**Kick-off: solar powered model car for a school race team**

A primary school's science team needs a solar powered model car for its regional solar sprint. We build one car a year.

The course is 20 m, straight and flat. A 0.8 mm steering wire, fixed at both ends, runs 5 to 15 mm above the track. Races are outdoors around midday, with the sun 50° high or more. Between races the car is stored anywhere from dry to damp.

The organisers issue these items, which may not be altered:
- Solar panel: 267 x 127 x 3 mm, 126 g, 2.9 V, 1.1 A, 3 W.
- Motor: can 24.4 mm across and 28 mm long; 2 mm shaft, 14 mm out; 7,500 rpm free on 2.9 V; 3.3 mN·m at 1.1 A.
- Passenger: a loose 40 mm table tennis ball, 2.7 g.
- Two AA cells for dull weather.

Targets:
- Finish in 12 s or less in full sun.
- Weigh no more than 400 g with the passenger.
- Fit a carrying box 350 x 180 x 200 mm inside, ready to race.
- Go on and come off the wire anywhere along the track, without tools, with a push of 10 N at most, and stay on it by itself during a run.
- Let pupils match the panel to the sun's height without tools, in steps of 10° or less.
- Let pupils reach the wiring and the passenger with both hands free.
- Change from sun to cells within a minute, without tools.
- Survive a hand pressing down on the body with 20 N.

Our workshop is a general prototype shop with printers, saws, lathes, mills, a router, gear cutting, laser cutting, sheet bending and welding. Moulders, casters, and hobby, hardware and electronics dealers supply the rest.

## Design

## What 3 W has to move

I plan on 0.33 kg and allow 0.1 N for rolling and wire drag. The motor gives 3.3 mN·m, so the gear ratio decides the race. The other loads are a 20 N hand on the body, a panel that may be dropped, and sideways pushes on the wire guide.

## One gear stage, ratio 2

The rear tyres are 41 mm across.

| Drive | Result over 20 m | Verdict |
|---|---|---|
| Shaft rubbing on a tyre | 785 rad/s x 1 mm = 0.79 m/s, 25 s | too slow |
| Wheels at motor speed | 3.3 / 20.5 = 0.16 N, less drag: 0.18 m/s², 15 s | too slow |
| 40 and 20 teeth | 6 mN·m after losses / 20.5 mm = 0.29 N, less drag: 0.58 m/s², 8.3 s | chosen |
| 40 and 10 teeth | twice the thrust, free speed only 4 m/s | see below |

Thrust falls above half speed and the air takes about 0.1 N at 4 m/s, so I expect about 9 s with ratio 2. By the same sums ratio 4 would take about 7 s. However, a 10-tooth pinion is undercut, and it draws the motor back until its rear strap holes lie over the axle. I choose ratio 2, as 9 s with the sun ahead is well inside the 12 s.

The teeth are module 0.8. The gear's tips are 33.6 mm across and clear the track by 3.7 mm. A 60-tooth gear would be 49.6 mm across and hit the ground.

Bare gears would catch fingers and hair. A printed cover encloses them above the deck, and a tray below it, 2.2 mm off the track. The notch reaches 2.1 mm further forward than the tray, and hair could still get in there, so a bead of hot glue must close that slit.

## A deck that sets the mesh

The chassis is one cedar board, 266.7 x 101.6 x 4.8 mm. Under 20 N at mid-wheelbase the stress is (20 x 205 / 4) / 390 mm³ = 2.6 MPa, and the sag is about 0.6 mm. Balsa would save about 30 g, but cedar is in stock and the mass limit allows it.

The motor lies in a round seat 0.6 mm deep in the top face. The rear axle's sleeves lie in similar seats underneath. Each seat ends in a square wall that places its part endways. Both router set-ups measure from the underside, so sheet thickness doesn't change the gear centres. These are 24.25 mm, 0.25 over nominal, to allow for sleeve play and seat error.

Two cable ties hold the can, and two beads of hot glue stop it turning.

## Axles that stay free in damp air

Both axles are 3.175 mm aluminium rod in bought nylon sleeves of 3.4 mm bore. The wheels are pressed on against a 0.8 mm feeler, which leaves 1.6 mm of float per axle. If damp swells the deck and the nylon by 1 %, the 119 mm over the front sleeves grows by 1.2 mm, and the wheels still turn. A flat-sawn deck swells about 2 % and would bind them, so the board must be quarter-sawn.

Stainless steel would add 2.2 cm³ x (8.0 - 2.7) g/cm³ = 12 g and take the car past 400 g with cells in. Aluminium 6061-T6 yields at about 275 MPa, well above the 107 MPa that a hand over one wheel causes.

The front wheels are narrow discs of 2 g each, 38 mm over the tyre. Their axle sits 1.5 mm lower than the rear one, so two shims, standing 1.5 mm below the deck, carry its sleeves and keep the deck level.

## Tilting and lifting the panel

The panel lies lengthwise, because across the car its 267 mm would not fit the box.

| Mounting | For | Against |
|---|---|---|
| Fixed flat on posts | light, simple | 77 % of the light with the sun 50° high ahead; covers wiring and ball |
| Hinged at the front, on a rest | 93 % at 18.7°; opens | 14 g of hinges; uplift on the pillars |

I choose the hinge. Two pillars of toy bricks carry butt hinges near the panel's edges, and the panel lies back on a third pillar of seven bricks. Taking one brick off gives 10.9°. Three spare bricks, packed loose because a pillar of ten doesn't fit the box, go on one by one for 25.8°, 32.1° and 37.6°. Five bricks would put the panel on the battery leads.

The rest's contact edge is 65 mm behind the hinge pin, and the panel balances at 128 mm. The panel therefore lifts the hinge pillars with about 1 N, and their joints are glued. A rest under the balance point would need about nine bricks and take the passenger's place.

Opened past 88°, the panel goes over centre and stands on the hinges' stops at 100°, so both hands are free.

## Getting on a wire with no free end

Closed eyelets would have to be threaded from an end of the wire, and an open hook can lift off. I use two sprung combs, 120 mm apart. Each has a sloping row of fingers that leads the wire down to a 0.6 mm slit, and a steep row that closes it. The 0.8 mm wire snaps through. I estimate under 2.5 N per comb.

## Pieces, materials and processes

With one car a year, nothing justifies a mould.

| Piece | Material | Process and what it asks |
|---|---|---|
| Deck, front shims | cedar | routed; inside corners rounded |
| Guide blocks | cedar | sawn strip |
| Guide combs | PET, 0.5 mm | laser cut flat, bent hot; 1 mm inside radius |
| Axles | aluminium 6061-T6 | rod, faced and chamfered |
| Gear, pinion | acetal | blanks machined, teeth hobbed; true bores |
| Cup | translucent resin | printed; floor opening drains it |
| Gear cover, gear tray | translucent resin | printed; 0.8 mm walls, slots for the motor's boss and the axle |
| Wheels, sleeves, bands for tyres, bricks, hinges, ties, holder, fuse, clips | various | bought |

## Wiring as the switch

The panel's leads run down its left border, loop slackly round the left hinge and pass under the deck to the motor. Dabs of hot glue hold them clear of the wire and axles. Crocodile clips grip the motor's tabs, and unclipping one stops the car. A two-cell holder has its own clips, which park on its front wall while it is empty.

Swapping the panel's clips drives the car tail first. Past their last dab both leads are about 85 mm long, and need 73 mm at most to reach the other tab.

A 2.5 A slow fuse, glued to the deck behind the holder, sits in the holder's red lead. I reckon on under 2 A when the motor starts, and the 0.25 mm² leads carry 4 A. Without the fuse, two shorted AA cells could drive 10 A through them.

## Assembly and service

1. Glue the shims into the deck.
2. Press the pinion on the motor; seat, tie and glue the motor.
3. Press the gear on its axle, add the sleeves, and glue both axles' sleeves into their seats.
4. Press on the wheels; stretch on the tyres.
5. Glue on the guide, gear cover, gear tray, holder, fuse and cup; close the slit in front of the tray with hot glue.
6. Build the pillars, then fit the hinges and panel.
7. Lay the leads, clip them on and load the ball.

Tyres, ball, cells and rest bricks change by hand. Replacing the motor means prising off the gear cover, cutting two ties and peeling the glue. A second ball, glued to a brick, is a mascot that stays beside the track.

## Check against the brief

The model that follows still lacks the bead of glue in front of the gear tray, the three spare bricks, and the stay, catch and clip sleeves named below, and all hold up its release.

| Target | Verdict |
|---|---|
| 20 m in 12 s | to be tested; about 9 s estimated with the sun ahead, and the same tail first with it behind, as the panel then gets the same 93 % of the light; nose first with the sun 50° high behind would miss, at about 17 s; with it square to the track, 73 % of the light gives about 11.5 s, too close to call, so drag must be measured and the ratio raised if need be |
| 400 g | met on sun power: the pieces and leads add up to about 336 g, or 343 g with the three spare bricks on; to be tested with two AA cells in, as some 55 g more makes about 391 g without the spares and leaves 9 g for the stay, catch and clip sleeves |
| Box 350 x 180 x 200 mm | met: about 295 x 145 x 164 mm, lead loop included |
| Wire: on, off, stays on | to be tested; about 5 N estimated to go on, and under 2 N beyond the car's own 3.3 N to lift off |
| Tilt steps of 10° or less | steps met: 5.5 to 8° a brick, from 10.9° to 37.6° with the three spares; range missed: 2.4° short of the 40° wanted with the sun at 50°, and 10.9° too steep with it overhead, which cost 0.1 % and 2 % of the light; a fourth spare would give 42.4°, and a flatter panel needs the battery leads and the ball set lower |
| Access, hands free | met in still air: panel stands at 100°; outdoors missed in a breeze from the front, as 34 N·mm / 136 mm = 0.25 N at its middle tips it back; a stay, hooked in by hand, must hold it open; where it can hook on has to be worked out, as the hinges fill the pillars' tops and the rest's bricks are only pressed together |
| Change to cells in a minute | to be tested; two clips off, two on, and the fuse must hold at the start |
| 20 N hand load | to be tested: the deck holds at 20 N x 144 mm / 390 mm³ = 7.4 MPa with the hand on the panel above the rear axle, as cedar breaks near 50 MPa, and so does the front axle with the hand over one wheel, at 21 N x 16 mm / 3.14 mm³ = 107 MPa; but 20 N on the lowered panel above the rear axle lifts the glued hinge pillars with about 45 N, and the strength of their joints, warm from the sun, has to be worked out |
| Issued items unaltered | open: nothing is cut, but hinges are glued and leads soldered to the panel's back, and the motor is glued to the deck; the organisers must be asked if they allow it |

Weak spots still open:
- The battery clips are bare, so cells go in only when the clips are on the motor. If the clips touch all the same, the fuse blows, and a new one has to be soldered in; the clips must get insulating sleeves.
- A dropped panel may jerk the hinge pillars with an estimated 30 N, which the sum for their joints must cover.
- With the sun behind the car, the tilt costs light: 0.29 N x 52 %, less drag, is 0.05 N, or 17 s with the air's share. Pupils then swap the panel's clips, and the car runs tail first, its panel facing the sun, in about 9 s; to be tested. A headwind that brings the air under the panel to 7.5 m/s lifts it with 0.6 x 7.5² x 0.034 = 1.1 N, about what holds it down, so it needs a catch.

design.py (build123d, millimetres) builds the pieces and their assembly, and ends with product, the parts list, where each made piece names the folder of its shop programs. Its other words: bodies: what moves as one, the first standing still; joins: how the copies of a body hold; joints: a tree, each at 0 in the pose drawn; holds_by: the pair that keeps a setting, or hand, or load; stops: copies that meet at the end of a range; couples: gears, screws, belts and cables; rolls: how it runs on the floor; cables: drawn only; order: each copy with the way it comes from, and how far; show: about six seconds of the product at work; along: threaded on before the wire is fixed; beside: lies by the product; in_place: wound, tied or threaded where it sits; posed: set so for the photo, and falls to its stop; yearly: how many are made in a year; spec: the ratings, loads, sizes and flows of such a product; drives: what moves each axis; tools: tool points with their payload; tolerances: datums, sizes and fits that matter, by piece. Part 1 of 2:

FILE: design.py
"""Junior Solar Sprint car with a hinged panel. x runs to the car's right, y forward from the tail, z up from the track."""

import math

from build123d import *


# Deck
DECK_L, DECK_W, DECK_T = 266.7, 101.6, 4.8
NOTCH_W, NOTCH_L = 15.9, 38.1
NOTCH_X = -18.7  # the middle of the notch
NOTCH_R = 2
TIE_HOLE_D = 3
SEAT_DEPTH = 0.6  # round seats that place the motor and the sleeves, and so the mesh and both axles
SEAT_STOP_W, SEAT_STOP_DEPTH = 3, 0.8  # a cross slot ends each seat in a square wall
SHIM_L, SHIM_W, SHIM_T, SHIM_R, SHIM_X = 14, 12, 3, 2, 41  # carries each front seat lower, to level the deck on the smaller wheels
SHIM_PLAY = 0.1  # a side, in its pocket

# Axles and sleeves
AXLE_D, AXLE_L, AXLE_CHAMFER = 3.175, 139.7, 0.4  # 1/8 inch rod
PRESS_BORE = 3.1  # wheels and gear are 0.075 tight on the plain rod, which holds over twenty times the drive's torque
LEAD_IN = 0.3  # chamfer at the mouth of every bore
REAR_Y, WHEELBASE = 17.5, 205
SLEEVE_D, SLEEVE_BORE, SLEEVE_L = 6.4, 3.4, 22.2  # a moulded 1/4 x 7/8 inch spacer
END_FLOAT = 0.8  # each wheel is pressed up to a feeler this thick on its fixed sleeve, which leaves the deck room to swell
BED_W, BED_L, BED_T = 11, 12, 0.8  # hot glue over each sleeve

# Wheels
TYRE_T, TYRE_W = 1, 12
TYRE_GRIP = 0.45  # each band is 32 across when free, tight enough not to lift at full speed
HUB_D = 6.4
WEB_T = 2.5  # bears 30 N sideways at the rim
REAR_RIM_D, REAR_RIM_W, REAR_RIM_T = 39, 15, 1.6
REAR_WEB_Z, REAR_HUB_L = 2, 9.5  # both from the inner face
REAR_WHEEL_X = 52.5  # inner face
RIM_CHAMFER = 0.4
FRONT_RIM_D, FRONT_RIM_W, FRONT_RIM_T = 36, 3.5, 1.6
FRONT_RIM_Z, FRONT_HUB_L = 2, 9.5  # both from the hub's inner end
FRONT_TYRE_LIPS = (2.5, 1.2), (5.5, 2)  # the band overhangs the narrow rim and draws in: (overhang, drop) inboard and outboard
WINDOWS = 7
WINDOW_HEAD, WINDOW_TAIL = (12.8, 2.5), (8, 1.1)  # (distance from the axle, radius) of each end of a teardrop window
WINDOW_SWEEP = 25

# Spur stage, 20 degree involute
MODULE, GEAR_TEETH, PINION_TEETH = 0.8, 40, 20
PRESSURE_ANGLE = 20
BACKLASH = 0.1  # off each wheel's teeth
CENTRE_PLAY = 0.25  # over the nominal centres: the car's weight takes 0.09 of it in the sleeves, the seats stray by 0.2, and the teeth bottom at 0.2 under
GEAR_W, GEAR_RECESS_D, GEAR_WEB_T, GEAR_HUB_D = 6.4, 24, 2, 7
GEAR_X = NOTCH_X  # pressed on with a hollow drift that bottoms on the rod's end
PINION_W, PINION_HUB_D, PINION_HUB_L = 11, 6, 1
PINION_BORE, PINION_VENT = 1.95, 1.2  # sized to H9 and 0.05 tight on the shaft, whose end stops on the step to the vent
PINION_GAP = 3.2  # from the motor's face
COVER_W, COVER_L, COVER_H, COVER_T = 19.6, 44, 22, 0.8  # over the notch and both gears, 0.6 from the motor's face
TRAY_L, TRAY_H = 37, 20.9  # under the notch: 0.7 below the gear and 2.2 above the track; it ends 2.1 short of the notch's front, where hot glue must close the slit
COVER_GAP = 0.2  # behind the deck's tail
BOSS_SLOT, AXLE_SLOT = 8.6, 4.4

# Motor
MOTOR_D, MOTOR_L, CAN_R = 24.4, 28, 1
MOTOR_X = -8.3  # front face
BOSS_D, BOSS_H, BOSS_HOLE_D = 7, 1.8, 2.8
SHAFT_D, SHAFT_OUT = 2, 14
FACE_HOLES, FACE_HOLE_D, FACE_HOLE_R, FACE_HOLE_ANGLE = 6, 2, 9, 45
VENT_L, VENT_W, VENT_R, VENT_ANGLE = 4, 1.8, 9.3, 115
CRIMPS, CRIMP_W, CRIMP_L, CRIMP_ANGLE = 4, 3, 1.2, 45
TAB_W, TAB_T, TAB_L, SOLDER_D = 2.2, 0.4, 5, 3.2  # each tab ends in a bead of solder
TAB_AT = 4, 7.5  # forward and up from the shaft; the other tab lies opposite
CAN_T = 0.7
BUSH_D, BUSH_L, BUSH_PLAY = 5, 2.4, 0.04  # sintered bronze bearings
MAGNET_BORE, MAGNET_L, MAGNET_ARC = 16.6, 15, 130
CORE_D, CORE_L, CORE_Z = 15.8, 11, -11  # three-pole armature and its middle
CORE_HUB_D, POLE_W, SHOE_T, SLOT_W = 5, 2.4, 1.2, 1.8
COIL_R, COIL_GAP = (2.7, 5.8), 0.35  # each winding's span along its pole, and its gap to the shoe
COIL_END = 2.2  # overhang of the windings
COMMUTATOR_D, COMMUTATOR_Z, TANG = 5, -25.2, (2, 1)
SHAFT_PRESS, ROTOR_ANGLE = 0.02, 30  # the armature's fit on the shaft, and where it stands
POLES, SEGMENT_T, SEGMENT_ARC = 3, 0.4, 108
COLLAR_D, COLLAR_L, SHAFT_FLOAT = 4, 2, 0.25  # thrust collar behind the front bearing
CARRIER_T, POST_H, BRUSH_W = 1.5, 3.5, 1.8

# Cable ties
TIE_W, TIE_T = 2.5, 1
TIE_HEAD = 5, 4.7, 3.6  # under the deck
TIE_XS = 4.5, 15.5
TIE_TUCK = 8.5  # the rear holes lie this far behind the shaft, under the can and well ahead of the axle
TIE_BEND = 2  # radius in the middle of the strap
WEDGE_L, WEDGE_H, WEDGE_REACH, WEDGE_XS = 8, 4, 14, (-2, 10)  # two beads of hot glue along the front of the can; reach from the shaft

# Toy bricks: faces that mate have the sizes of the standard 8 mm stud system
STUD_PITCH, STUD_D, STUD_H = 8, 4.85, 1.7
BRICK_H, PLATE_H, BRICK_PLAY = 9.6, 3.2, 0.2
BRICK_WALL, BRICK_TOP, TUBE_D, PEG_D = 1.5, 1, 6.5, 3.2
PILLAR_Y, PILLAR_BRICKS = 220, 4
REST_X, REST_Y, REST_BRICKS = 16.7, 155, 7
BEAD, BEAD_R = 2.5, 2  # hot glue round each foot

# Hinges and solar panel
HINGE_L, LEAF_W, LEAF_T, KNUCKLE_D, KNUCKLES = 25.4, 13, 1, 5, 3
PIN_D, PIN_PLAY = 2.9, 0.1
LEAF_HOLE_D, LEAF_HOLE_AT = 4, (7.5, 9)  # along the pin, and out from it
LEAF_GLUE = 27.4, 8, 2  # the bead over each fixed leaf
PANEL_GLUE = 24, 4, 1.8  # and over the free edge of each moving leaf
PIN_SETBACK = 1  # behind the pillars' front
OPEN_ANGLE = 100  # past centre, where the moving leaf butts on a lug in front of each fixed knuckle
PANEL_ANGLE = 85
PANEL_L, PANEL_W, PANEL_T, PANEL_R = 267, 127, 3, 3
PANEL_EDGE = 3  # from the hinge pin
PANEL_HOLE_D, PANEL_HOLE_IN = 3, 8  # in the middle of each short border
CELL_COLUMNS, CELL_ROWS, CELL_W, CELL_L, CELL_GAP = 3, 6, 33, 38, 1.5
CELL_BORDER = 18
CELL_T, RIBBON_W, RIBBON_T = 0.4, 1.5, 0.1
PAD_D, PAD_XS, PAD_V = 4, (-60, -55), 75  # solder pads on the back

# Battery holder for two AA cells (IEC R6: 14.5 x 50.5)
HOLDER_X, HOLDER_Y = -26.3, 163
HOLDER_L, HOLDER_W, HOLDER_H, HOLDER_WALL, HOLDER_R = 58, 31.5, 15, 1.5, 4
AA_D, AA_PITCH, AA_Z = 14.5, 14.7, 8.3
SIDE_H, THUMB_L, LIP_GAP = 11, 17, 27
END_R, END_RIB = 1.5, 1.2  # the rear wall's corners, and the rim and rib that fence in its two tags
FLOOR_HOLES = (-16, 2.5), (-7, 2.5), (0, 3.2), (7, 2.5)  # (place, diameter)
FLOOR_SLOT, FLOOR_SLOT_Y = (5, 2.5), 16
HOLDER_GLUE_L, HOLDER_GLUE_H = 50, 1.8  # hot glue along each side
EYELET_D, EYELET_SHANK, EYELET_BORE, EYELET_T = 5, 3, 2, 0.4
SPRING_WIRE, SPRING_D, SPRING_L, SPRING_TURNS, SPRING_TAPER = 0.6, 7.4, 9, 5, 9
STRAP_W, STRAP_T, TAG_L, TAG_ANGLE = 2, 0.3, 5, 40  # the tags are too short to meet, however they turn

# Crocodile clips and leads
CLIP_JAW, CLIP_TAIL, CLIP_W, CLIP_T, CLIP_PIN = 14, 10, 4.5, 0.3, 1.2
CLIP_H = 1, 3, 4  # each half at the tip, the pivot and the tail
CLIP_FLANGE, CLIP_TAPER, CLIP_COIL_D, CLIP_PAD_D = 1.5, 0.8, 2.2, 5.5
CLIP_TEETH, TOOTH_PITCH, TOOTH_GAP = 6, 1.3, 0.7
CLIP_BITE, TAB_BITE, CLIP_PINCH = 3, 2, 0.04  # how far the jaws reach over a wall and past the middle of a tab's bead, and how deep they press
PARKED_XS = -21.5, -37.5
CLIP_POSES = (60, 0, 0), (15, 20, 90)  # (swing, rise, roll) of the upper and the lower: the lower is pinched from its sides, clear of the deck
LEAD_D = 1.4  # 0.25 mm2 of copper, which carries 4 A
FUSE_D, FUSE_L = 4, 12  # in its heat-shrink tube
FUSE_X, FUSE_Y, FUSE_Z = -31, 114, FUSE_D / 2 + LEAD_IN  # its axis lies over a film of glue on the deck
RUN_X, RUN_PITCH = 22, 2.4  # the panel's two leads along the deck's underside
DAB_D, DAB_H, DAB_YS = 10, 2.6, (100, 155, 210)  # hot glue that holds them there
CROSS_X, CROSS_Y = 6, 235.5  # where they cross the deck; a dab on each side of the front axle holds them off it
RELIEF_X, RELIEF_V = sum(PAD_XS) / 2, 48  # one more dab on the panel's back keeps the hinge's flexing off the solder pads

# Passenger
BALL_D, BALL_T = 40, 0.4  # standard 40 mm table tennis ball
CUP_X, CUP_Y = 19, 104.5
CUP_BASE_D, CUP_MOUTH_D, CUP_H, CUP_T, CUP_R = 36.5, 42, 34, 0.8, 2
CUP_WINDOW = 16.6  # square hole round the plate
SPARE_X, SPARE_Y = -83, 89.5  # the mascot ball beside the car

# Guide for the track's wire, 5 to 15 above the track
BLOCK_L, BLOCK_W, BLOCK_X, BLOCK_YS = 40, 19, 4, (75, 195)
COMB_T, COMB_R, SPINE_W = 0.5, 1, 18
WALL_BEND, WALL_L = 100, 14  # the left fingers lean in, and end 2.8 above the track
RAMP_BEND, RAMP_L = 145, 20.5  # the right fingers slope from 15.6 down to 3.8 above the track, and leave a slit of 0.6 for a wire of 0.8
FINGERS, FINGER_W, FINGER_PITCH = 3, 10.5, 14.3

# Places that follow from the sizes
REAR_Z = REAR_RIM_D / 2 + TYRE_T
FRONT_Y, FRONT_Z = REAR_Y + WHEELBASE, FRONT_RIM_D / 2 + TYRE_T
FRONT_WHEEL_X = AXLE_L / 2 - FRONT_HUB_L
REAR_SLEEVE_X, FRONT_SLEEVE_X = (x - END_FLOAT - SLEEVE_L for x in (REAR_WHEEL_X, FRONT_WHEEL_X))  # inner ends
UNDER_Z, SHIM_Z = (z + SLEEVE_D / 2 - SEAT_DEPTH for z in (REAR_Z, FRONT_Z))
POCKET_DEPTH = SHIM_Z + SHIM_T - UNDER_Z
DECK_Z = UNDER_Z + DECK_T
CENTRES = MODULE * (GEAR_TEETH + PINION_TEETH) / 2 + CENTRE_PLAY
MOTOR_Z = DECK_Z + MOTOR_D / 2 - SEAT_DEPTH
MESH_ANGLE = math.degrees(math.asin((MOTOR_Z - REAR_Z) / CENTRES))
MOTOR_Y = REAR_Y + CENTRES * math.cos(math.radians(MESH_ANGLE))
TIE_R = (MOTOR_D + TIE_T) / 2
TIE_HOLES = [(x, MOTOR_Y + y) for x in TIE_XS for y in (-TIE_TUCK, TIE_R)]
PINION_SEAT = SHAFT_OUT - PINION_GAP
BRICK_W = 2 * STUD_PITCH - BRICK_PLAY
PILLAR_X = (DECK_W - BRICK_W) / 2
HINGE_X = PILLAR_X + STUD_PITCH
TILE_Z = DECK_Z + PILLAR_BRICKS * BRICK_H
PIN_Y, PIN_Z = PILLAR_Y + BRICK_W / 2 - PIN_SETBACK, TILE_Z + PLATE_H + KNUCKLE_D / 2
REST_RUN = PIN_Y - (REST_Y + STUD_PITCH / 2 + STUD_D / 2)
REST_RISE = DECK_Z + REST_BRICKS * BRICK_H + STUD_H - PIN_Z
REST_ANGLE = math.degrees(math.atan2(REST_RISE, REST_RUN) - math.asin(KNUCKLE_D / 2 / math.hypot(REST_RISE, REST_RUN)))
BALL_SEAT = STUD_H + math.sqrt((BALL_D / 2) ** 2 - (STUD_PITCH / math.sqrt(2) - STUD_D / 2) ** 2)  # a ball's centre, on four studs
CUP_TAPER = math.atan((CUP_MOUTH_D - CUP_BASE_D) / 2 / CUP_H)
CUP_SEAT = (BALL_D / 2 / math.cos(CUP_TAPER) - CUP_BASE_D / 2 + CUP_T) / math.tan(CUP_TAPER)  # a ball's centre, wedged in the cup's taper
COMB_L = (FINGERS - 1) * FINGER_PITCH + FINGER_W

UP = Align.CENTER, Align.CENTER, Align.MIN
DOWN = Align.CENTER, Align.CENTER, Align.MAX
LEFT, RIGHT = SIDES = -1, 1


# ---------------------------------------------------------------- chassis


def seat_width(d):
    return 2 * math.sqrt(SEAT_DEPTH * (d - SEAT_DEPTH))


def seat(d, length):
    """The tool for a round seat in a face whose wood lies above z = 0; it runs along +x from its stop at x = 0."""
    with BuildPart(mode=Mode.PRIVATE) as tool:
        with BuildSketch(Plane.YZ):
            with Locations((0, SEAT_DEPTH - d / 2)):
                Circle(d / 2)
        extrude(amount=length)
        with BuildSketch():
            with Locations((SEAT_STOP_W / 2, 0)):
                SlotCenterToCenter(seat_width(d), SEAT_STOP_W, rotation=90)
        extrude(amount=SEAT_STOP_DEPTH)
    return tool.part


def make_deck():
    with BuildPart() as deck:
        with BuildSketch():
            Rectangle(DECK_W, DECK_L, align=(Align.CENTER, Align.MIN))
            with Locations((NOTCH_X, 0)):
                RectangleRounded(NOTCH_W, 2 * NOTCH_L, NOTCH_R, mode=Mode.SUBTRACT)
        extrude(amount=DECK_T)
        with Locations(*[(x, y, DECK_T) for x, y in TIE_HOLES]):
            Hole(TIE_HOLE_D / 2)
        saddle, groove = seat(MOTOR_D, MOTOR_X + MOTOR_L - NOTCH_X), seat(SLEEVE_D, SLEEVE_L)
        with Locations(Location((MOTOR_X + MOTOR_L, MOTOR_Y, DECK_T), (0, 180, 0))):
            add(saddle, mode=Mode.SUBTRACT)
        with Locations(*[Location((side * REAR_SLEEVE_X, REAR_Y, 0), (0, 0, 90 - 90 * side)) for side in SIDES]):
            add(groove, mode=Mode.SUBTRACT)
        with BuildSketch():
            with Locations(*[(side * SHIM_X, FRONT_Y) for side in SIDES]):
                RectangleRounded(SHIM_L + 2 * SHIM_PLAY, SHIM_W + 2 * SHIM_PLAY, SHIM_R + SHIM_PLAY)
        extrude(amount=POCKET_DEPTH, mode=Mode.SUBTRACT)
    return deck.part


def make_front_shim():
    with BuildPart() as shim:
        with BuildSketch():
            RectangleRounded(SHIM_L, SHIM_W, SHIM_R)
        extrude(amount=SHIM_T)
        groove = seat(SLEEVE_D, SLEEVE_L)
        with Locations((FRONT_SLEEVE_X - SHIM_X, 0)):
            add(groove, mode=Mode.SUBTRACT)
    return shim.part


def make_guide_block():
    with BuildPart() as block:
        Box(BLOCK_W, BLOCK_L, DECK_T, align=DOWN)
    return block.part


def make_guide_comb():
    """A flat spine with a row of springy fingers on each edge, which close to a slit at the bottom.

    The car is set astride the wire and slid to the right: the wire runs down the ramp, meets the wall and snaps up inside, at under 2.5 N.
    Sideways loads wedge it away from the slit; lifting the car draws it down and out, at under 1 N.
    """
    with BuildPart() as comb:
        Box(SPINE_W, COMB_L, COMB_T, align=DOWN)
        for side, bend, length in ((LEFT, WALL_BEND, WALL_L), (RIGHT, RAMP_BEND, RAMP_L)):
            axis = Axis((side * SPINE_W / 2, 0, -COMB_T - COMB_R), (0, side, 0))
            with BuildSketch(Plane.YZ.offset(side * SPINE_W / 2)) as roots:
                with Locations((0, -COMB_T / 2)), GridLocations(FINGER_PITCH, 0, FINGERS, 1):
                    Rectangle(FINGER_W, COMB_T)
            revolve(axis=axis, revolution_arc=bend)
            extrude(roots.sketch.rotate(axis, bend), length, dir=Vector(side, 0, 0).rotate(axis, bend))
    return comb.part


def make_sleeve():
    with BuildPart() as sleeve:
        Cylinder(SLEEVE_D / 2, SLEEVE_L, align=UP)
        Cylinder(SLEEVE_BORE / 2, SLEEVE_L, align=UP, mode=Mode.SUBTRACT)
        chamfer(sleeve.edges().filter_by(GeomType.CIRCLE), LEAD_IN)
    return sleeve.part


def make_sleeve_bed(drop):
    """Hot glue over a sleeve on the right, whose axis lies drop below the deck; it runs in from the deck's edge at x = 0."""
    r = SLEEVE_D / 2 + BED_T
    with BuildPart() as bed:
        with BuildSketch(Plane.YZ):
            with BuildLine():
                Polyline((-r, 0), (-BED_W / 2, drop), (BED_W / 2, drop), (r, 0))
                ThreePointArc((r, 0), (0, -r), (-r, 0))
            make_face()
            Circle(SLEEVE_D / 2, mode=Mode.SUBTRACT)
        extrude(amount=-BED_L)
        with Locations((SHIM_X - DECK_W / 2, 0, SHIM_Z - FRONT_Z)):  # room for a front shim
            Box(SHIM_L, SHIM_W, SHIM_T, align=UP, mode=Mode.SUBTRACT)
    return bed.part


def make_axle():
    with BuildPart() as axle:
        Cylinder(AXLE_D / 2, AXLE_L)
        chamfer(axle.edges().filter_by(GeomType.CIRCLE), AXLE_CHAMFER)
    return axle.part


# ---------------------------------------------------------------- wheels and gears


def press_bore(d, length):
    """The tool for a pressed bore from z = 0 to length, with a lead-in at each end."""
    r = d / 2
    with BuildPart(mode=Mode.PRIVATE) as bore:
        with BuildSketch(Plane.XZ):
            with BuildLine():
                Polyline((0, 0), (r + LEAD_IN, 0), (r, LEAD_IN), (r, length - LEAD_IN), (r + LEAD_IN, length), (0, length), close=True)
            make_face()
        revolve(axis=Axis.Z)
    return bore.part


def window_ends():
    """(x, y, radius) of the head and the tail of the first teardrop window."""
    (head, head_r), (tail, tail_r) = WINDOW_HEAD, WINDOW_TAIL
    sweep_angle = math.radians(WINDOW_SWEEP)
    return (head, 0, head_r), (tail * math.cos(sweep_angle), tail * math.sin(sweep_angle), tail_r)


def wheel_windows():
    (hx, hy, head_r), (tx, ty, tail_r) = window_ends()
    span = math.hypot(tx - hx, ty - hy)
    flank = math.acos((head_r - tail_r) / span)
    along = math.atan2(ty - hy, tx - hx)
    left, right = (Vector(math.cos(along + side * flank), math.sin(along + side * flank)) for side in (1, -1))
    head, tail, ahead = Vector(hx, hy), Vector(tx, ty), Vector(tx - hx, ty - hy) / span
    with BuildSketch(mode=Mode.PRIVATE) as window:
        with BuildLine():
            ThreePointArc(head + left * head_r, head - ahead * head_r, head + right * head_r)
            Line(head + right * head_r, tail + right * tail_r)
            ThreePointArc(tail + right * tail_r, tail + ahead * tail_r, tail + left * tail_r)
            Line(tail + left * tail_r, head + left * head_r)
        make_face()
    with BuildSketch(mode=Mode.PRIVATE) as windows:
        with PolarLocations(0, WINDOWS):
            add(window.sketch)
    return windows.sketch


def wheel(rim_d, rim_t, rim_z, rim_w, web_z, hub_l):
    """A rim on a windowed web; the hub's inner end lies on z = 0 and the outside of the car is +z."""
    with BuildPart() as body:
        with BuildSketch(Plane.XY.offset(rim_z)):
            Circle(rim_d / 2)
            Circle(rim_d / 2 - rim_t, mode=Mode.SUBTRACT)
        extrude(amount=rim_w)
        chamfer(body.edges().filter_by(GeomType.CIRCLE).group_by(SortBy.RADIUS)[-1], RIM_CHAMFER)
        with BuildSketch(Plane.XY.offset(web_z)):
            Circle(rim_d / 2 - rim_t)
            add(wheel_windows(), mode=Mode.SUBTRACT)
        extrude(amount=WEB_T)
        Cylinder(HUB_D / 2, hub_l, align=UP)
        add(press_bore(PRESS_BORE, hub_l), mode=Mode.SUBTRACT)
    return body.part


def make_rear_wheel():
    return wheel(REAR_RIM_D, REAR_RIM_T, 0, REAR_RIM_W, REAR_WEB_Z, REAR_HUB_L)


def make_front_wheel():
    return wheel(FRONT_RIM_D, FRONT_RIM_T, FRONT_RIM_Z, FRONT_RIM_W, FRONT_RIM_Z + (FRONT_RIM_W - WEB_T) / 2, FRONT_HUB_L)


def make_rear_tyre():
    with BuildPart() as tyre:
        with BuildSketch(Plane.XY.offset((REAR_RIM_W - TYRE_W) / 2)):
            Circle(REAR_RIM_D / 2 + TYRE_T)
            Circle(REAR_RIM_D / 2 - TYRE_GRIP, mode=Mode.SUBTRACT)
        extrude(amount=TYRE_W)
    return tyre.part


def make_front_tyre():
    (in_over, in_drop), (out_over, out_drop) = FRONT_TYRE_LIPS
    z0, z1 = FRONT_RIM_Z, FRONT_RIM_Z + FRONT_RIM_W
    inner, outer = FRONT_RIM_D / 2 - TYRE_GRIP, FRONT_RIM_D / 2 + TYRE_T
    with BuildPart() as tyre:
        with BuildSketch(Plane.XZ):
            with BuildLine():
                for r in (inner, outer):
                    Line((r, z0), (r, z1))
                    TangentArc((r, z0), (r - in_drop, z0 - in_over), tangent=(0, -1))
                    TangentArc((r, z1), (r - out_drop, z1 + out_over), tangent=(0, 1))
                for drop, z in ((in_drop, z0 - in_over), (out_drop, z1 + out_over)):
                    Line((inner - drop, z), (outer - drop, z))
            make_face()
        revolve(axis=Axis.Z)
    return tyre.part


def tip_d(teeth):
    return MODULE * (teeth + 2)


def spur_outline(teeth):
    """Involute teeth, the first centred on +x."""
    pitch_r, alpha = MODULE * teeth / 2, math.radians(PRESSURE_ANGLE)
    base_r, root_r, tip_r = pitch_r * math.cos(alpha), pitch_r - 1.25 * MODULE, tip_d(teeth) / 2
    involute = lambda angle: math.tan(angle) - angle
    half = lambda r: (math.pi * MODULE / 2 - BACKLASH) / (2 * pitch_r) + involute(alpha) - involute(math.acos(min(base_r / r, 1)))
    polar = lambda r, angle: (r * math.cos(angle), r * math.sin(angle))
    start_r, step = max(base_r, root_r), 2 * math.pi / teeth
    radii = [start_r + (tip_r - start_r) * k / 4 for k in range(5)]
    with BuildSketch(mode=Mode.PRIVATE) as outline:
        with BuildLine():
            for middle in (k * step for k in range(teeth)):
                for side in (-1, 1):
                    Spline(*[polar(r, middle + side * half(r)) for r in radii])
                    if root_r < base_r:
                        Line(polar(root_r, middle + side * half(root_r)), polar(base_r, middle + side * half(base_r)))
                ThreePointArc(polar(tip_r, middle - half(tip_r)), polar(tip_r, middle), polar(tip_r, middle + half(tip_r)))
                ThreePointArc(polar(root_r, middle + half(root_r)), polar(root_r, middle + step / 2), polar(root_r, middle + step - half(root_r)))
        make_face()
    return outline.sketch


def make_gear():
    with BuildPart() as gear:
        extrude(spur_outline(GEAR_TEETH), GEAR_W, dir=(0, 0, 1))
        recess = (GEAR_W - GEAR_WEB_T) / 2
        with BuildSketch(Plane.XY, Plane.XY.offset(GEAR_W - recess)):
            Circle(GEAR_RECESS_D / 2)
            Circle(GEAR_HUB_D / 2, mode=Mode.SUBTRACT)
        extrude(amount=recess, mode=Mode.SUBTRACT)
        add(press_bore(PRESS_BORE, GEAR_W), mode=Mode.SUBTRACT)
    return gear.part


def make_pinion():
    with BuildPart() as pinion:
        extrude(spur_outline(PINION_TEETH), PINION_W, dir=(0, 0, 1))
        Cylinder(PINION_HUB_D / 2, PINION_W + PINION_HUB_L, align=UP)
        add(press_bore(PINION_VENT, PINION_W + PINION_HUB_L), mode=Mode.SUBTRACT)
        Cylinder(PINION_BORE / 2, PINION_SEAT, align=UP, mode=Mode.SUBTRACT)
        Cone(PINION_BORE / 2 + LEAD_IN, PINION_BORE / 2, LEAD_IN, align=UP, mode=Mode.SUBTRACT)
    return pinion.part


def gear_shell(length, height, rim):
    """A box with its open rim on the deck at z = 0 and its rear wall just behind the deck's tail."""
    with BuildPart() as shell:
        for wall, mode in ((0, Mode.ADD), (COVER_T, Mode.SUBTRACT)):
            with Locations((0, wall - COVER_T - COVER_GAP, 0)):
                Box(COVER_W - 2 * wall, length - 2 * wall, height - wall, align=(Align.CENTER, Align.MIN, rim), mode=mode)
    return shell.part


def make_gear_cover():
    """Its rear wall also closes the notch at the tail, and a slot in its right wall passes the motor's boss."""
    shell = gear_shell(COVER_L, COVER_H, Align.MIN)
    with BuildPart() as cover:
        add(shell)
        with Locations((0, -COVER_GAP, 0)):
            Box(COVER_W, COVER_T, DECK_T, align=(Align.CENTER, Align.MAX, Align.MAX))
        with Locations((COVER_W / 2, MOTOR_Y, 0)):
            Box(3 * COVER_T, BOSS_SLOT, MOTOR_Z - DECK_Z + BOSS_SLOT / 2, align=UP, mode=Mode.SUBTRACT)
    return cover.part


def make_gear_tray():
    """It goes on from below, and the axle passes through slots in its rim."""
    shell = gear_shell(TRAY_L, TRAY_H, Align.MAX)
    with BuildPart() as tray:
        add(shell)
        with Locations((0, REAR_Y, 0)):
            Box(COVER_W, AXLE_SLOT, UNDER_Z - REAR_Z + AXLE_SLOT / 2, align=DOWN, mode=Mode.SUBTRACT)
    return tray.part


# ---------------------------------------------------------------- motor: front face on z = 0, shaft toward +z, y up

CAN_BORE = MOTOR_D - 2 * CAN_T
PLATE_Z = CAN_T - MOTOR_L  # inner face of the end plate
TAB_XYS = (-TAB_AT[0], TAB_AT[1]), (TAB_AT[0], -TAB_AT[1])


def make_motor_can():
    with BuildPart() as can:
        Cylinder(MOTOR_D / 2, MOTOR_L, align=DOWN)
        fillet(can.edges().group_by(Axis.Z)[-1], CAN_R)
        Cylinder(BOSS_D / 2, BOSS_H, align=UP)
        fillet(can.edges().group_by(Axis.Z)[-1], CAN_T)
        with Locations((0, 0, -CAN_T)):
            Cylinder(CAN_BORE / 2, MOTOR_L, align=DOWN, mode=Mode.SUBTRACT)
        Cylinder(BUSH_D / 2, 2 * BOSS_H, mode=Mode.SUBTRACT)
        with PolarLocations(FACE_HOLE_R, FACE_HOLES, start_angle=FACE_HOLE_ANGLE):
            Cylinder(FACE_HOLE_D / 2, 4 * CAN_T, mode=Mode.SUBTRACT)
        with Locations((0, 0, -MOTOR_L)), PolarLocations(MOTOR_D / 2, CRIMPS, start_angle=CRIMP_ANGLE):  # the rim is staked over the end plate here
            Box(CAN_T, CRIMP_W, CRIMP_L, align=UP, mode=Mode.SUBTRACT)
    return can.part


def make_motor_end_plate():
    with BuildPart() as plate:
        with Locations((0, 0, PLATE_Z)):
            Cylinder(CAN_BORE / 2, CAN_T, align=DOWN)
            Cylinder(BOSS_D / 2, CAN_T + BOSS_H + CAN_T, align=DOWN)
        fillet(plate.edges().group_by(Axis.Z)[0], CAN_T)
        with Locations((0, 0, PLATE_Z)):
            Cylinder(BUSH_D / 2, BUSH_L, align=DOWN, mode=Mode.SUBTRACT)
            Cylinder(BOSS_HOLE_D / 2, MOTOR_L, align=DOWN, mode=Mode.SUBTRACT)
        with BuildSketch(Plane.XY.offset(PLATE_Z)):
            with PolarLocations(VENT_R, 2, start_angle=180 - VENT_ANGLE):
                SlotOverall(VENT_L, VENT_W, rotation=90)
            with Locations(*TAB_XYS):
                Rectangle(TAB_W + 2 * TAB_T, 3 * TAB_T)
        extrude(amount=-CAN_T, mode=Mode.SUBTRACT)
    return plate.part


def make_motor_brush_carrier():
    with BuildPart() as carrier:
        with BuildSketch(Plane.XY.offset(PLATE_Z)):
            Circle(CAN_BORE / 2)
            Circle(BOSS_D / 2, mode=Mode.SUBTRACT)
            with PolarLocations(VENT_R, 2, start_angle=180 - VENT_ANGLE):
                SlotOverall(VENT_L, VENT_W, rotation=90, mode=Mode.SUBTRACT)
        extrude(amount=CARRIER_T)
        with Locations((0, 0, -MOTOR_L)), Locations(*TAB_XYS):  # collars keep the tabs off the steel plate
            Box(TAB_W + 2 * TAB_T, 3 * TAB_T, CAN_T + CARRIER_T + TAB_T, align=UP)
            Box(TAB_W, TAB_T, MOTOR_L, mode=Mode.SUBTRACT)
    return carrier.part


def make_motor_brush():
    """A terminal tab and the leaf that bears on the commutator."""
    x, y = TAB_XYS[0]
    top = PLATE_Z + CARRIER_T + POST_H
    with BuildPart() as brush:
        with Locations((x, y, top)):
            Box(TAB_W, TAB_T, top + MOTOR_L + TAB_L, align=DOWN)
            Box(2 * TAB_AT[0] - COMMUTATOR_D, TAB_T, BRUSH_W, align=DOWN)
        with Locations((x, y, -MOTOR_L - TAB_L)):
            Sphere(SOLDER_D / 2)
        with Locations((-COMMUTATOR_D / 2, y + TAB_T / 2, top)):
            Box(TAB_T / 2, y + COMMUTATOR_D / 2, BRUSH_W, align=(Align.MAX, Align.MAX, Align.MAX))
    return brush.part


def make_motor_bush():
    with BuildPart() as bush:
        Cylinder(BUSH_D / 2, BUSH_L, align=DOWN)
        Cylinder((SHAFT_D + BUSH_PLAY) / 2, BUSH_L, align=DOWN, mode=Mode.SUBTRACT)
    return bush.part


def make_motor_magnet():
    with BuildPart() as magnet:
        with BuildSketch(Plane.XZ.rotated((0, 0, -MAGNET_ARC / 2))):
            with Locations(((CAN_BORE + MAGNET_BORE) / 4, CORE_Z)):
                Rectangle((CAN_BORE - MAGNET_BORE) / 2, MAGNET_L)
        revolve(axis=Axis.Z, revolution_arc=MAGNET_ARC)
    return magnet.part


def make_motor_shaft():
    with BuildPart() as shaft:
        with Locations((0, 0, SHAFT_OUT)):
            Cylinder(SHAFT_D / 2, SHAFT_OUT + MOTOR_L + BOSS_H + CAN_T, align=DOWN)
        chamfer(shaft.edges().filter_by(GeomType.CIRCLE), LEAD_IN)
        with Locations((0, 0, BOSS_H - BUSH_L - SHAFT_FLOAT)):
            Cylinder(COLLAR_D / 2, COLLAR_L, align=DOWN)
    return shaft.part


def make_motor_core():
    with BuildPart() as core:
        with BuildSketch(Plane.XY.offset(CORE_Z)):
            Circle(CORE_D / 2)
            Circle(CORE_D / 2 - SHOE_T, mode=Mode.SUBTRACT)
            with PolarLocations(CORE_D / 2, POLES, start_angle=180 / POLES):
                Rectangle(4 * SHOE_T, SLOT_W, mode=Mode.SUBTRACT)
            with PolarLocations(0, POLES):
                Rectangle((CORE_D - SHOE_T) / 2, POLE_W, align=(Align.MIN, Align.CENTER))
            Circle(CORE_HUB_D / 2)
            Circle((SHAFT_D - SHAFT_PRESS) / 2, mode=Mode.SUBTRACT)
        extrude(amount=CORE_L / 2, both=True)
    return core.part


def make_motor_windings():
    inner, outer = COIL_R
    width = 2 * (math.sqrt((CORE_D / 2 - SHOE_T) ** 2 - outer**2) - COIL_GAP)
    with BuildPart() as windings:
        with BuildSketch(*[Plane.YZ.rotated((0, 0, 360 * k / POLES)).offset(inner) for k in range(POLES)]):
            with Locations((0, CORE_Z)):
                RectangleRounded(width, CORE_L + 2 * COIL_END, COIL_END)
                Rectangle(POLE_W, CORE_L, mode=Mode.SUBTRACT)
        extrude(amount=outer - inner)
    return windings.part


def make_motor_commutator_core():
    with BuildPart() as core:
        with Locations((0, 0, COMMUTATOR_Z)):
            Cylinder(COMMUTATOR_D / 2 - SEGMENT_T, CORE_Z - CORE_L / 2 - COMMUTATOR_Z, align=UP)
            Cylinder((SHAFT_D - SHAFT_PRESS) / 2, MOTOR_L, mode=Mode.SUBTRACT, align=UP)
    return core.part


def make_motor_commutator():
    """Three copper segments, each with a tang that is soldered to the windings."""
    top = CORE_Z - CORE_L / 2 - COIL_END
    with BuildPart() as commutator:
        with BuildSketch(*[Plane.XZ.rotated((0, 0, 360 * k / POLES - SEGMENT_ARC / 2)) for k in range(POLES)]):
            with Locations((COMMUTATOR_D / 2, top)):
                Rectangle(SEGMENT_T, top - COMMUTATOR_Z, align=(Align.MAX, Align.MAX))
        revolve(axis=Axis.Z, revolution_arc=SEGMENT_ARC)
        with Locations((0, 0, top)), PolarLocations((COMMUTATOR_D - SEGMENT_T) / 2, POLES):
            Box(*TANG, SEGMENT_T, align=(Align.MIN, Align.CENTER, Align.MAX))
    return commutator.part


def make_cable_tie():
    """Drawn tight round the motor, whose axis is x, and through the deck; it bows out below the rear hole and runs forward to its head."""
    top, under = DECK_Z - MOTOR_Z + TIE_T / 2, UNDER_Z - MOTOR_Z
    leave = math.atan2(top, -TIE_TUCK) - math.acos(TIE_R / math.hypot(top, TIE_TUCK))
    tangent = TIE_R * math.cos(leave), TIE_R * math.sin(leave)
    with BuildPart() as tie:
        with BuildLine(Plane.YZ):
            Line((TIE_R, under), (TIE_R, 0))
            ThreePointArc((TIE_R, 0), (0, TIE_R), tangent)
            FilletPolyline(tangent, (-TIE_TUCK, top), (-TIE_TUCK, under - TIE_BEND), (TIE_R, under - TIE_BEND), radius=TIE_BEND)
        with BuildSketch(Plane.XY.offset(under)):
            with Locations((0, TIE_R)):
                Rectangle(TIE_W, TIE_T)
        sweep()
        with Locations((0, TIE_R, under)):
            Box(TIE_HEAD[1], TIE_HEAD[0], TIE_HEAD[2], align=DOWN)
    return tie.part


def make_motor_glue():
    """A wedge of hot glue along the front of the can, which keeps it from turning in its seat."""
    r = MOTOR_D / 2
    with BuildPart() as glue:
        with BuildSketch(Plane.YZ) as section:
            with Locations((WEDGE_REACH, SEAT_DEPTH - r)):
                Rectangle(WEDGE_REACH - r / 2, WEDGE_H, align=(Align.MAX, Align.MIN))
            fillet(section.vertices().group_by(Axis.X)[-1].sort_by(Axis.Y)[-1], WEDGE_H - LEAD_IN)
            Circle(r, mode=Mode.SUBTRACT)
        extrude(amount=WEDGE_L / 2, both=True)
    return glue.part


# ---------------------------------------------------------------- bricks


def make_brick(long, wide=2, height=BRICK_H, studs=True):
    """A toy brick, plate or tile of long x wide studs: a shell whose walls and tubes grip the studs below."""
    length, width = long * STUD_PITCH - BRICK_PLAY, wide * STUD_PITCH - BRICK_PLAY
    with BuildPart() as brick:
        Box(length, width, height, align=UP)
        chamfer(brick.edges(), BRICK_PLAY / 2)
        with BuildSketch():
            Rectangle(length - 2 * BRICK_WALL, width - 2 * BRICK_WALL)
            with GridLocations(STUD_PITCH, STUD_PITCH, max(long - 1, 1), max(wide - 1, 1)):
                if min(long, wide) > 1:
                    Circle(TUBE_D / 2, mode=Mode.SUBTRACT)
                    Circle(STUD_D / 2)
                else:
                    Circle(PEG_D / 2, mode=Mode.SUBTRACT)
        extrude(amount=height - BRICK_TOP, mode=Mode.SUBTRACT)
        if studs:
            with Locations((0, 0, height)), GridLocations(STUD_PITCH, STUD_PITCH, long, wide):
                Cylinder(STUD_D / 2, STUD_H, align=UP)
    return brick.part


def make_foot_glue(long, at_edge=False):
    """The bead of hot glue round a pillar's foot; at the deck's edge it ends with the brick's +x face."""
    length = long * STUD_PITCH - BRICK_PLAY
    with BuildPart() as bead:
        with BuildSketch():
            RectangleRounded(length + 2 * BEAD, BRICK_W + 2 * BEAD, BEAD)
        extrude(amount=BEAD)
        fillet(bead.edges().group_by(Axis.Z)[-1], BEAD_R)
        Box(length, BRICK_W, BEAD, align=UP, mode=Mode.SUBTRACT)
        if at_edge:
            split(bisect_by=Plane.YZ.offset(length / 2), keep=Keep.BOTTOM)
    return bead.part


# ---------------------------------------------------------------- hinges and panel: the pin is the x axis, leaves point to -y


def hinge_leaf(side, knuckles):
    """One leaf, below (-1) or above (1) the pin, with its rolled knuckles."""
    pitch, r = HINGE_L / KNUCKLES, KNUCKLE_D / 2
    along, out = LEAF_HOLE_AT
    with BuildPart() as leaf:
        with BuildSketch(Plane.XY.offset(side * r)) as blank:
            with Locations((0, -r - 2 * PIN_PLAY)):
                Rectangle(HINGE_L, LEAF_W - r - 2 * PIN_PLAY, align=(Align.CENTER, Align.MAX))
            fillet(blank.vertices().group_by(Axis.Y)[0], LEAF_T)
            with Locations(*[(k * pitch, 0) for k in knuckles]):
                Rectangle(pitch - PIN_PLAY, KNUCKLE_D, align=(Align.CENTER, Align.MAX))
            with Locations((-along, -out), (along, -out)):
                Circle(LEAF_HOLE_D / 2, mode=Mode.SUBTRACT)
        extrude(amount=-side * LEAF_T)
        with Locations(*[(k * pitch, 0, 0) for k in knuckles]):
            Cylinder(r, pitch - PIN_PLAY, rotation=(0, 90, 0))
        Cylinder((PIN_D + PIN_PLAY * (side > 0)) / 2, HINGE_L, rotation=(0, 90, 0), mode=Mode.SUBTRACT)
    return leaf.part


def make_hinge_fixed_leaf():
    """A lug stands up from each of its knuckles, in line with the moving leaf when that is open, and stops its edge."""
    pitch, r = HINGE_L / KNUCKLES, KNUCKLE_D / 2
    blank = hinge_leaf(-1, (-1, 1))
    with BuildPart() as leaf:
        add(blank)
        with Locations(Rot(-OPEN_ANGLE, 0, 0)), Locations((-pitch, 0, r), (pitch, 0, r)):
            Box(pitch - PIN_PLAY, r + 2 * PIN_PLAY, LEAF_T, align=(Align.CENTER, Align.MAX, Align.MAX))
    return leaf.part


def make_hinge_moving_leaf():
    return hinge_leaf(1, (0,))


def make_hinge_pin():
    with BuildPart() as pin:
        Cylinder(PIN_D / 2, HINGE_L + 2 * LEAD_IN, rotation=(0, 90, 0))
        chamfer(pin.edges().filter_by(GeomType.CIRCLE), LEAD_IN)
    return pin.part


def make_leaf_glue():
    """Hot glue over the free edge of a fixed leaf, keyed through its holes to the tiles."""
    with BuildPart() as glue:
        with Locations((0, -LEAF_W - LEAF_T, -KNUCKLE_D / 2)):
            Box(*LEAF_GLUE, align=(Align.CENTER, Align.MIN, Align.MIN))
        fillet(glue.edges().filter_by(Axis.Z), BEAD)
        fillet(glue.edges().group_by(Axis.Z)[-1], LEAF_T)
        add(make_hinge_fixed_leaf(), mode=Mode.SUBTRACT)
    return glue.part


BACK_Z = KNUCKLE_D / 2  # the panel's back lies on the moving leaves
FIELD_L = CELL_ROWS * (CELL_L + CELL_GAP) - CELL_GAP
FIELD_Y = -PANEL_EDGE - CELL_BORDER - FIELD_L / 2


def make_panel_glue():
    """Hot glue on the panel's back, over the free edge of a moving leaf."""
    with BuildPart() as glue:
        with Locations((0, -LEAF_W, BACK_Z)):
            Box(*PANEL_GLUE, align=DOWN)
        fillet(glue.edges().filter_by(Axis.Z), PANEL_GLUE[2])
        fillet(glue.edges().group_by(Axis.Z)[0], LEAF_T)
        add(make_hinge_moving_leaf(), mode=Mode.SUBTRACT)
    return glue.part


def cell_grid():
    with BuildSketch(mode=Mode.PRIVATE) as grid:
        with Locations((0, FIELD_Y)), GridLocations(CELL_W + CELL_GAP, CELL_L + CELL_GAP, CELL_COLUMNS, CELL_ROWS):
            Rectangle(CELL_W, CELL_L)
    return grid.sketch


def make_panel_laminate():
    with BuildPart() as laminate:
        with BuildSketch(Plane.XY.offset(BACK_Z)):
            with Locations((0, -PANEL_EDGE - PANEL_L / 2)):
                RectangleRounded(PANEL_W, PANEL_L, PANEL_R)
                with GridLocations(0, PANEL_L - 2 * PANEL_HOLE_IN, 1, 2):
                    Circle(PANEL_HOLE_D / 2, mode=Mode.SUBTRACT)
            add(cell_grid(), mode=Mode.SUBTRACT)
        extrude(amount=PANEL_T)
    return laminate.part


def make_panel_backing():
    """The backing and the grey back contact behind each cell, as one layer"""
    with BuildPart() as backing:
        with BuildSketch(Plane.XY.offset(BACK_Z)):
            add(cell_grid())
        extrude(amount=PANEL_T - CELL_T - RIBBON_T)
    return backing.part


def make_panel_cells():
    with BuildPart() as cells:
        with BuildSketch(Plane.XY.offset(BACK_Z + PANEL_T - RIBBON_T)):
            add(cell_grid())
        extrude(amount=-CELL_T)
    return cells.part


def make_panel_ribbons():
    """Two tinned ribbons on each cell, which join the six rows in series."""
    with BuildPart() as ribbons:
        with BuildSketch(Plane.XY.offset(BACK_Z + PANEL_T)):
            with Locations((0, FIELD_Y)), GridLocations(CELL_W + CELL_GAP, CELL_L + CELL_GAP, CELL_COLUMNS, CELL_ROWS), GridLocations(CELL_W / 2, 0, 2, 1):
                Rectangle(RIBBON_W, CELL_L)
        extrude(amount=-RIBBON_T)
    return ribbons.part


def make_panel_pad():
    with BuildPart() as pad:
        with Locations((0, -PAD_V, BACK_Z)):
            Cylinder(PAD_D / 2, CELL_T, align=DOWN)
    return pad.part


# ---------------------------------------------------------------- battery holder and clips

END_Y = HOLDER_L / 2 - HOLDER_WALL  # inner face of each end wall


def make_holder_tray():
    with BuildPart() as tray:
        Box(HOLDER_W, HOLDER_L, HOLDER_H, align=UP)
        fillet(tray.edges().filter_by(Axis.Y), HOLDER_R)
        with BuildSketch(Plane.XZ):  # two troughs, open at the top
            with Locations((0, AA_Z)):
                with GridLocations(AA_PITCH, 0, 2, 1):
                    Circle(AA_D / 2)
                Rectangle(AA_PITCH, AA_D - 2 * HOLDER_WALL)
                Rectangle(LIP_GAP, HOLDER_H, align=(Align.CENTER, Align.MIN))
        extrude(amount=END_Y, both=True, mode=Mode.SUBTRACT)
        with Locations((0, 0, SIDE_H)):  # the side walls dip between their lips, for a thumb
            Box(HOLDER_W, THUMB_L, HOLDER_H, align=UP, mode=Mode.SUBTRACT)
        with BuildSketch():
            for y, d in FLOOR_HOLES:
                with Locations((0, y)):
                    Circle(d / 2)
            with Locations((0, FLOOR_SLOT_Y)):
                SlotOverall(*FLOOR_SLOT, rotation=90)
        extrude(amount=AA_Z, mode=Mode.SUBTRACT)
        rear = Plane.XZ.offset(END_Y).shift_origin((0, -END_Y, HOLDER_H / 2))
        with BuildSketch(rear):
            RectangleRounded(HOLDER_W, HOLDER_H, END_R)
        extrude(amount=HOLDER_WALL + END_RIB)
        with BuildSketch(rear.offset(HOLDER_WALL)):  # a recess for each tag
            with GridLocations((HOLDER_W - END_RIB) / 2, 0, 2, 1):
                RectangleRounded((HOLDER_W - 3 * END_RIB) / 2, HOLDER_H - 2 * END_RIB, END_R)
        extrude(amount=END_RIB, mode=Mode.SUBTRACT)
        with Locations((-AA_PITCH / 2, 0, AA_Z), (AA_PITCH / 2, 0, AA_Z)):
            Cylinder(EYELET_SHANK / 2, HOLDER_L, rotation=(90, 0, 0), mode=Mode.SUBTRACT)
    return tray.part


def make_holder_glue():
    """Hot glue under the tray's rounded right edge."""
    with BuildPart() as glue:
        with BuildSketch(Plane.XZ) as section:
            with Locations((HOLDER_W / 2 + BEAD / 2, 0)):
                Rectangle(HOLDER_R, HOLDER_GLUE_H, align=(Align.MAX, Align.MIN))
            fillet(section.vertices().group_by(Axis.X)[-1].sort_by(Axis.Y)[-1], HOLDER_GLUE_H - LEAD_IN)
            with Locations((HOLDER_W / 2 - HOLDER_R, HOLDER_R)):
                Circle(HOLDER_R, mode=Mode.SUBTRACT)
        extrude(amount=HOLDER_GLUE_L / 2, both=True)
    return glue.part


def make_holder_eyelet():
    """Riveted through an end wall, whose inner face is z = 0; the cell's side is +z."""
    outer = -HOLDER_WALL - STRAP_T
    with BuildPart() as eyelet:
        Cylinder(EYELET_D / 2, EYELET_T, align=UP)
        Cylinder(EYELET_SHANK / 2, -outer, align=DOWN)
        with Locations((0, 0, outer)):
            Cylinder(EYELET_D / 2, EYELET_T, align=DOWN)
        Cylinder(EYELET_BORE / 2, HOLDER_H, mode=Mode.SUBTRACT)
    return eyelet.part


def make_holder_spring():
    """A conical spring on its eyelet. It is free, as no cell is in: a cell squeezes it to 4."""
    with BuildLine() as coil:
        Helix(SPRING_L / SPRING_TURNS, SPRING_L, SPRING_D / 2 - SPRING_WIRE, center=(0, 0, EYELET_T), cone_angle=-SPRING_TAPER)
    with BuildPart() as spring:
        with BuildSketch(Plane(coil.line @ 0, z_dir=coil.line % 0)):
            Circle(SPRING_WIRE / 2)
        sweep(path=coil.line, is_frenet=True)
        with BuildSketch():  # the closed turn under the eyelet's head
            Circle(SPRING_D / 2)
            Circle(EYELET_SHANK / 2, mode=Mode.SUBTRACT)
        extrude(amount=EYELET_T + STRAP_T / 2)
        add(make_holder_eyelet())
    return spring.part


def holder_strap(ends):
    """A strip on the outside of an end wall, under the heads of the eyelets at ends, in the frame of the first."""
    with BuildPart() as strap:
        with BuildSketch(Plane.XY.offset(-HOLDER_WALL)):
            SlotCenterPoint(Vector(*ends[1]) / 2, ends[1], STRAP_W)
            with Locations(*[end for end in ends if not end[1]]):
                Circle(EYELET_D / 2)
                Circle(EYELET_SHANK / 2, mode=Mode.SUBTRACT)
        extrude(amount=-STRAP_T)
    return strap.part


def make_holder_link():
    return holder_strap([(0, 0), (AA_PITCH, 0)])


def make_holder_tag():
    return holder_strap([(0, 0), (0, TAG_L)])


def clip_half(up, width):
    """One folded channel of a crocodile clip: pivot on y, jaws toward +x, closing on z = 0; up is 1 or -1."""
    tip, pivot, tail = CLIP_H
    side = [(CLIP_JAW, 0), (CLIP_JAW, tip), (0, pivot), (-CLIP_TAIL, tail), (-CLIP_TAIL, tail - CLIP_FLANGE), (-pivot, 0)]
    plan = [(-2 * CLIP_TAIL, 0), (pivot, 0), (CLIP_JAW, CLIP_TAPER)]
    with BuildPart() as half:
        for wall, mode in ((0, Mode.ADD), (CLIP_T, Mode.SUBTRACT)):
            y = width / 2 - wall
            with BuildPart(mode=mode):
                with BuildSketch(Plane.XZ):
                    with BuildLine():
                        Polyline(*[(x - 2 * wall, up * (z - wall)) for x, z in side], close=True)
                    make_face()
                extrude(amount=y, both=True)
                with BuildSketch():  # the jaw narrows to its tip
                    with BuildLine():
                        Polyline(*[(x, y - inset) for x, inset in plan], *[(x, inset - y) for x, inset in reversed(plan)], close=True)
                    make_face()
                extrude(amount=2 * tail, both=True, mode=Mode.INTERSECT)
                Cylinder(pivot / 2, 2 * y, rotation=(90, 0, 0))  # ears
        with Locations(*[(CLIP_JAW - TOOTH_PITCH * k, 0, 0) for k in range(1, CLIP_TEETH + 1)]):
            Box(TOOTH_GAP, CLIP_W, TOOTH_GAP, rotation=(0, 45, 0), mode=Mode.SUBTRACT)
    return half.part


JAW_WS = CLIP_W, CLIP_W - 3 * CLIP_T  # the half that takes the lead, and the thumb's half inside it


def bead_rise(width):
    """How far the middle of a tab's bead stands off a jaw, as it lies between the two rows of teeth."""
    inside = width / 2 - CLIP_T - CLIP_TAPER * (1 - TAB_BITE / (CLIP_JAW - CLIP_H[1]))
    return math.sqrt((SOLDER_D / 2 - CLIP_PINCH / 2) ** 2 - inside**2)


def make_clip(gap, bite):
    """Two halves on a pin and spring, their teeth gap apart at bite from the tip."""
    opening = math.degrees(math.atan(gap / (CLIP_JAW - bite)))
    with BuildPart() as clip:
        add(clip_half(-1, JAW_WS[0]))
        add(clip_half(1, JAW_WS[1]), rotation=(0, -opening, 0))
        with Locations(Rot(0, -opening, 0)), Locations((CLIP_FLANGE - CLIP_TAIL, 0, CLIP_H[2] - CLIP_T)):  # thumb pad
            Cylinder(CLIP_PAD_D / 2, CLIP_T, align=UP)
        Cylinder(CLIP_PIN / 2, CLIP_W + 2 * CLIP_T, rotation=(90, 0, 0))
        Cylinder(CLIP_COIL_D / 2, CLIP_W / 2, rotation=(90, 0, 0))  # the spring's coil
    return clip.part


def make_lead_glue():
    """A dab of hot glue over the panel's two leads."""
    with BuildPart() as dab:
        Cylinder(DAB_D / 2, DAB_H, align=DOWN)
        fillet(dab.edges().group_by(Axis.Z)[0], BEAD_R)
        with GridLocations(RUN_PITCH, 0, 2, 1):
            Box(LEAD_D + LEAD_IN, DAB_D, LEAD_D + LEAD_IN, align=DOWN, mode=Mode.SUBTRACT)
    return dab.part


def make_fuse():
    """A glass fuse in heat-shrink tube, soldered into the holder's red lead."""
    with BuildPart() as fuse:
        with Locations((0, 0, FUSE_Z)):
            Cylinder(FUSE_D / 2, FUSE_L, rotation=(90, 0, 0))
    return fuse.part


def make_fuse_glue():
    """The bed of hot glue that holds the fuse on the deck."""
    with BuildPart() as glue:
        Box(FUSE_D + BEAD, FUSE_L - BEAD, FUSE_Z, align=UP)
        with Locations((0, 0, FUSE_Z)):
            Cylinder(FUSE_D / 2, FUSE_L, rotation=(90, 0, 0), mode=Mode.SUBTRACT)
    return glue.part


# ---------------------------------------------------------------- passenger


def make_cup():
    with BuildPart() as cup:
        for wall, mode in ((0, Mode.ADD), (CUP_T, Mode.SUBTRACT)):
            with BuildSketch(Plane.XZ) as section:
                with BuildLine():
                    Polyline((0, wall), (CUP_BASE_D / 2 - wall + wall * math.tan(CUP_TAPER), wall), (CUP_MOUTH_D / 2 - wall, CUP_H), (0, CUP_H), close=True)
                make_face()
                fillet(section.vertices().group_by(Axis.Y)[0].sort_by(Axis.X)[-1], CUP_R - wall)
            revolve(axis=Axis.Z, mode=mode)
        Box(CUP_WINDOW, CUP_WINDOW, 4 * CUP_T, mode=Mode.SUBTRACT)
    return cup.part


def make_ball():
    with BuildPart() as ball:
        Sphere(BALL_D / 2)
        Sphere(BALL_D / 2 - BALL_T, mode=Mode.SUBTRACT)
    return ball.part


def make_ball_glue():
    """Hot glue between the studs of the mascot's brick, up to the ball."""
    with BuildPart() as glue:
        Cylinder(BRICK_W / 2 - BRICK_PLAY, 2 * STUD_H, align=UP)
        with GridLocations(STUD_PITCH, STUD_PITCH, 2, 2):
            Cylinder(STUD_D / 2, STUD_H, align=UP, mode=Mode.SUBTRACT)
        with Locations((0, 0, BALL_SEAT)):
            Sphere(BALL_D / 2, rotation=(90, 0, 0), mode=Mode.SUBTRACT)
    return glue.part


# ---------------------------------------------------------------- assembly


def outward(side, x, y, z):
    """A place on a cross axis, x from the middle, with z pointing out of that side of the car and y up."""
    return Location(Plane((side * x, y, z), x_dir=(0, side, 0), z_dir=(side, 0, 0)))

def sided(side, x, y, z):
    """A place for a piece drawn for the right side, x from the middle; on the left it is turned round."""
    return Pos(side * x, y, z) * Rot(0, 0, 90 - 90 * side)


def course(x, y, layer):
    return Pos(x, y, DECK_Z + layer * BRICK_H)


MOTOR = outward(LEFT, -MOTOR_X, MOTOR_Y, MOTOR_Z)
ARMATURE = MOTOR * Rot(0, 0, ROTOR_ANGLE)
GEAR = outward(LEFT, -GEAR_X - GEAR_W / 2, REAR_Y, REAR_Z) * Rot(0, 0, 180 - MESH_ANGLE)
PINION = MOTOR * Pos(0, 0, PINION_GAP) * Rot(0, 0, 180 / PINION_TEETH - MESH_ANGLE)
HINGES = [Pos(side * HINGE_X, PIN_Y, PIN_Z) for side in SIDES]
TILT = Rot(-PANEL_ANGLE, 0, 0)
PANEL = Pos(0, PIN_Y, PIN_Z) * TILT
HOLDER = Pos(HOLDER_X, HOLDER_Y, DECK_Z)
FUSE = Pos(FUSE_X, FUSE_Y, DECK_Z)
CONTACTS = {(side, end): HOLDER * Location(Plane((side * AA_PITCH / 2, end * END_Y, AA_Z), x_dir=(end, 0, 0), z_dir=(0, -end, 0))) for end in (-1, 1) for side in SIDES}
TAGS = [CONTACTS[side, -1] * Rot(0, 0, 180 + side * TAG_ANGLE) for side in SIDES]
PARKED = [Location(Plane((x, HOLDER_Y + HOLDER_L / 2, DECK_Z + HOLDER_H + CLIP_JAW - CLIP_BITE), x_dir=(0, 0, -1), z_dir=(0, -1, 0))) for x in PARKED_XS]
SOLDER_BEADS = [Pos(MOTOR_X + MOTOR_L + TAB_L, MOTOR_Y + way * TAB_AT[0], MOTOR_Z + way * TAB_AT[1]) for way in (1, -1)]
CLIPPED = [bead * Rot(0, 0, 180 + swing) * Rot(0, rise, 0) * Rot(roll, 0, 0) * Pos(TAB_BITE - CLIP_JAW, 0, -bead_rise(CLIP_W))
           for bead, (swing, rise, roll) in zip(SOLDER_BEADS, CLIP_POSES)]

if __name__ == "__main__":
    axle, sleeve, block, comb, tie, ball = make_axle(), make_sleeve(), make_guide_block(), make_guide_comb(), make_cable_tie(), make_ball()
    rear_wheel, front_wheel, rear_tyre, front_tyre = make_rear_wheel(), make_front_wheel(), make_rear_tyre(), make_front_tyre()
    rear_bed, front_bed = make_sleeve_bed(UNDER_Z - REAR_Z), make_sleeve_bed(UNDER_Z - FRONT_Z)
    bush, magnet, brush = make_motor_bush(), make_motor_magnet(), make_motor_brush()
    long_brick, brick, pillar_glue, dab = make_brick(4), make_brick(2), make_foot_glue(2, at_edge=True), make_lead_glue()
    tile, half_tile = make_brick(2, 2, PLATE_H, studs=False), make_brick(1, 2, PLATE_H, studs=False)
    fixed_leaf, moving_leaf, pin, leaf_glue, pad = make_hinge_fixed_leaf(), make_hinge_moving_leaf(), make_hinge_pin(), make_leaf_glue(), make_panel_pad()
    eyelet, spring, tag = make_holder_eyelet(), make_holder_spring(), make_holder_tag()
    panel_clip, battery_clip = make_clip(sum(map(bead_rise, JAW_WS)), TAB_BITE), make_clip(HOLDER_WALL - CLIP_PINCH, CLIP_BITE)
    shim, motor_glue, panel_glue, holder_glue = make_front_shim(), make_motor_glue(), make_panel_glue(), make_holder_glue()
    assembly = Compound(children=[
        Pos(0, 0, UNDER_Z) * make_deck(),  # Deck-1
        *[Pos(BLOCK_X, y, UNDER_Z) * block for y in BLOCK_YS],  # Guide block
        *[Pos(BLOCK_X, y, UNDER_Z - DECK_T) * comb for y in BLOCK_YS],  # Guide comb
        *[sided(side, SHIM_X, FRONT_Y, SHIM_Z) * shim for side in SIDES],  # Front shim
        *[outward(side, REAR_SLEEVE_X, REAR_Y, REAR_Z) * sleeve for side in SIDES],  # Sleeve
        *[outward(side, FRONT_SLEEVE_X, FRONT_Y, FRONT_Z) * sleeve for side in SIDES],  # Sleeve
        *[sided(side, DECK_W / 2, REAR_Y, REAR_Z) * rear_bed for side in SIDES],  # Rear glue bed
        *[sided(side, DECK_W / 2, FRONT_Y, FRONT_Z) * front_bed for side in SIDES],  # Front glue bed
        outward(LEFT, 0, REAR_Y, REAR_Z) * axle,  # Rear axle-1
        outward(LEFT, 0, FRONT_Y, FRONT_Z) * axle,  # Front axle-1
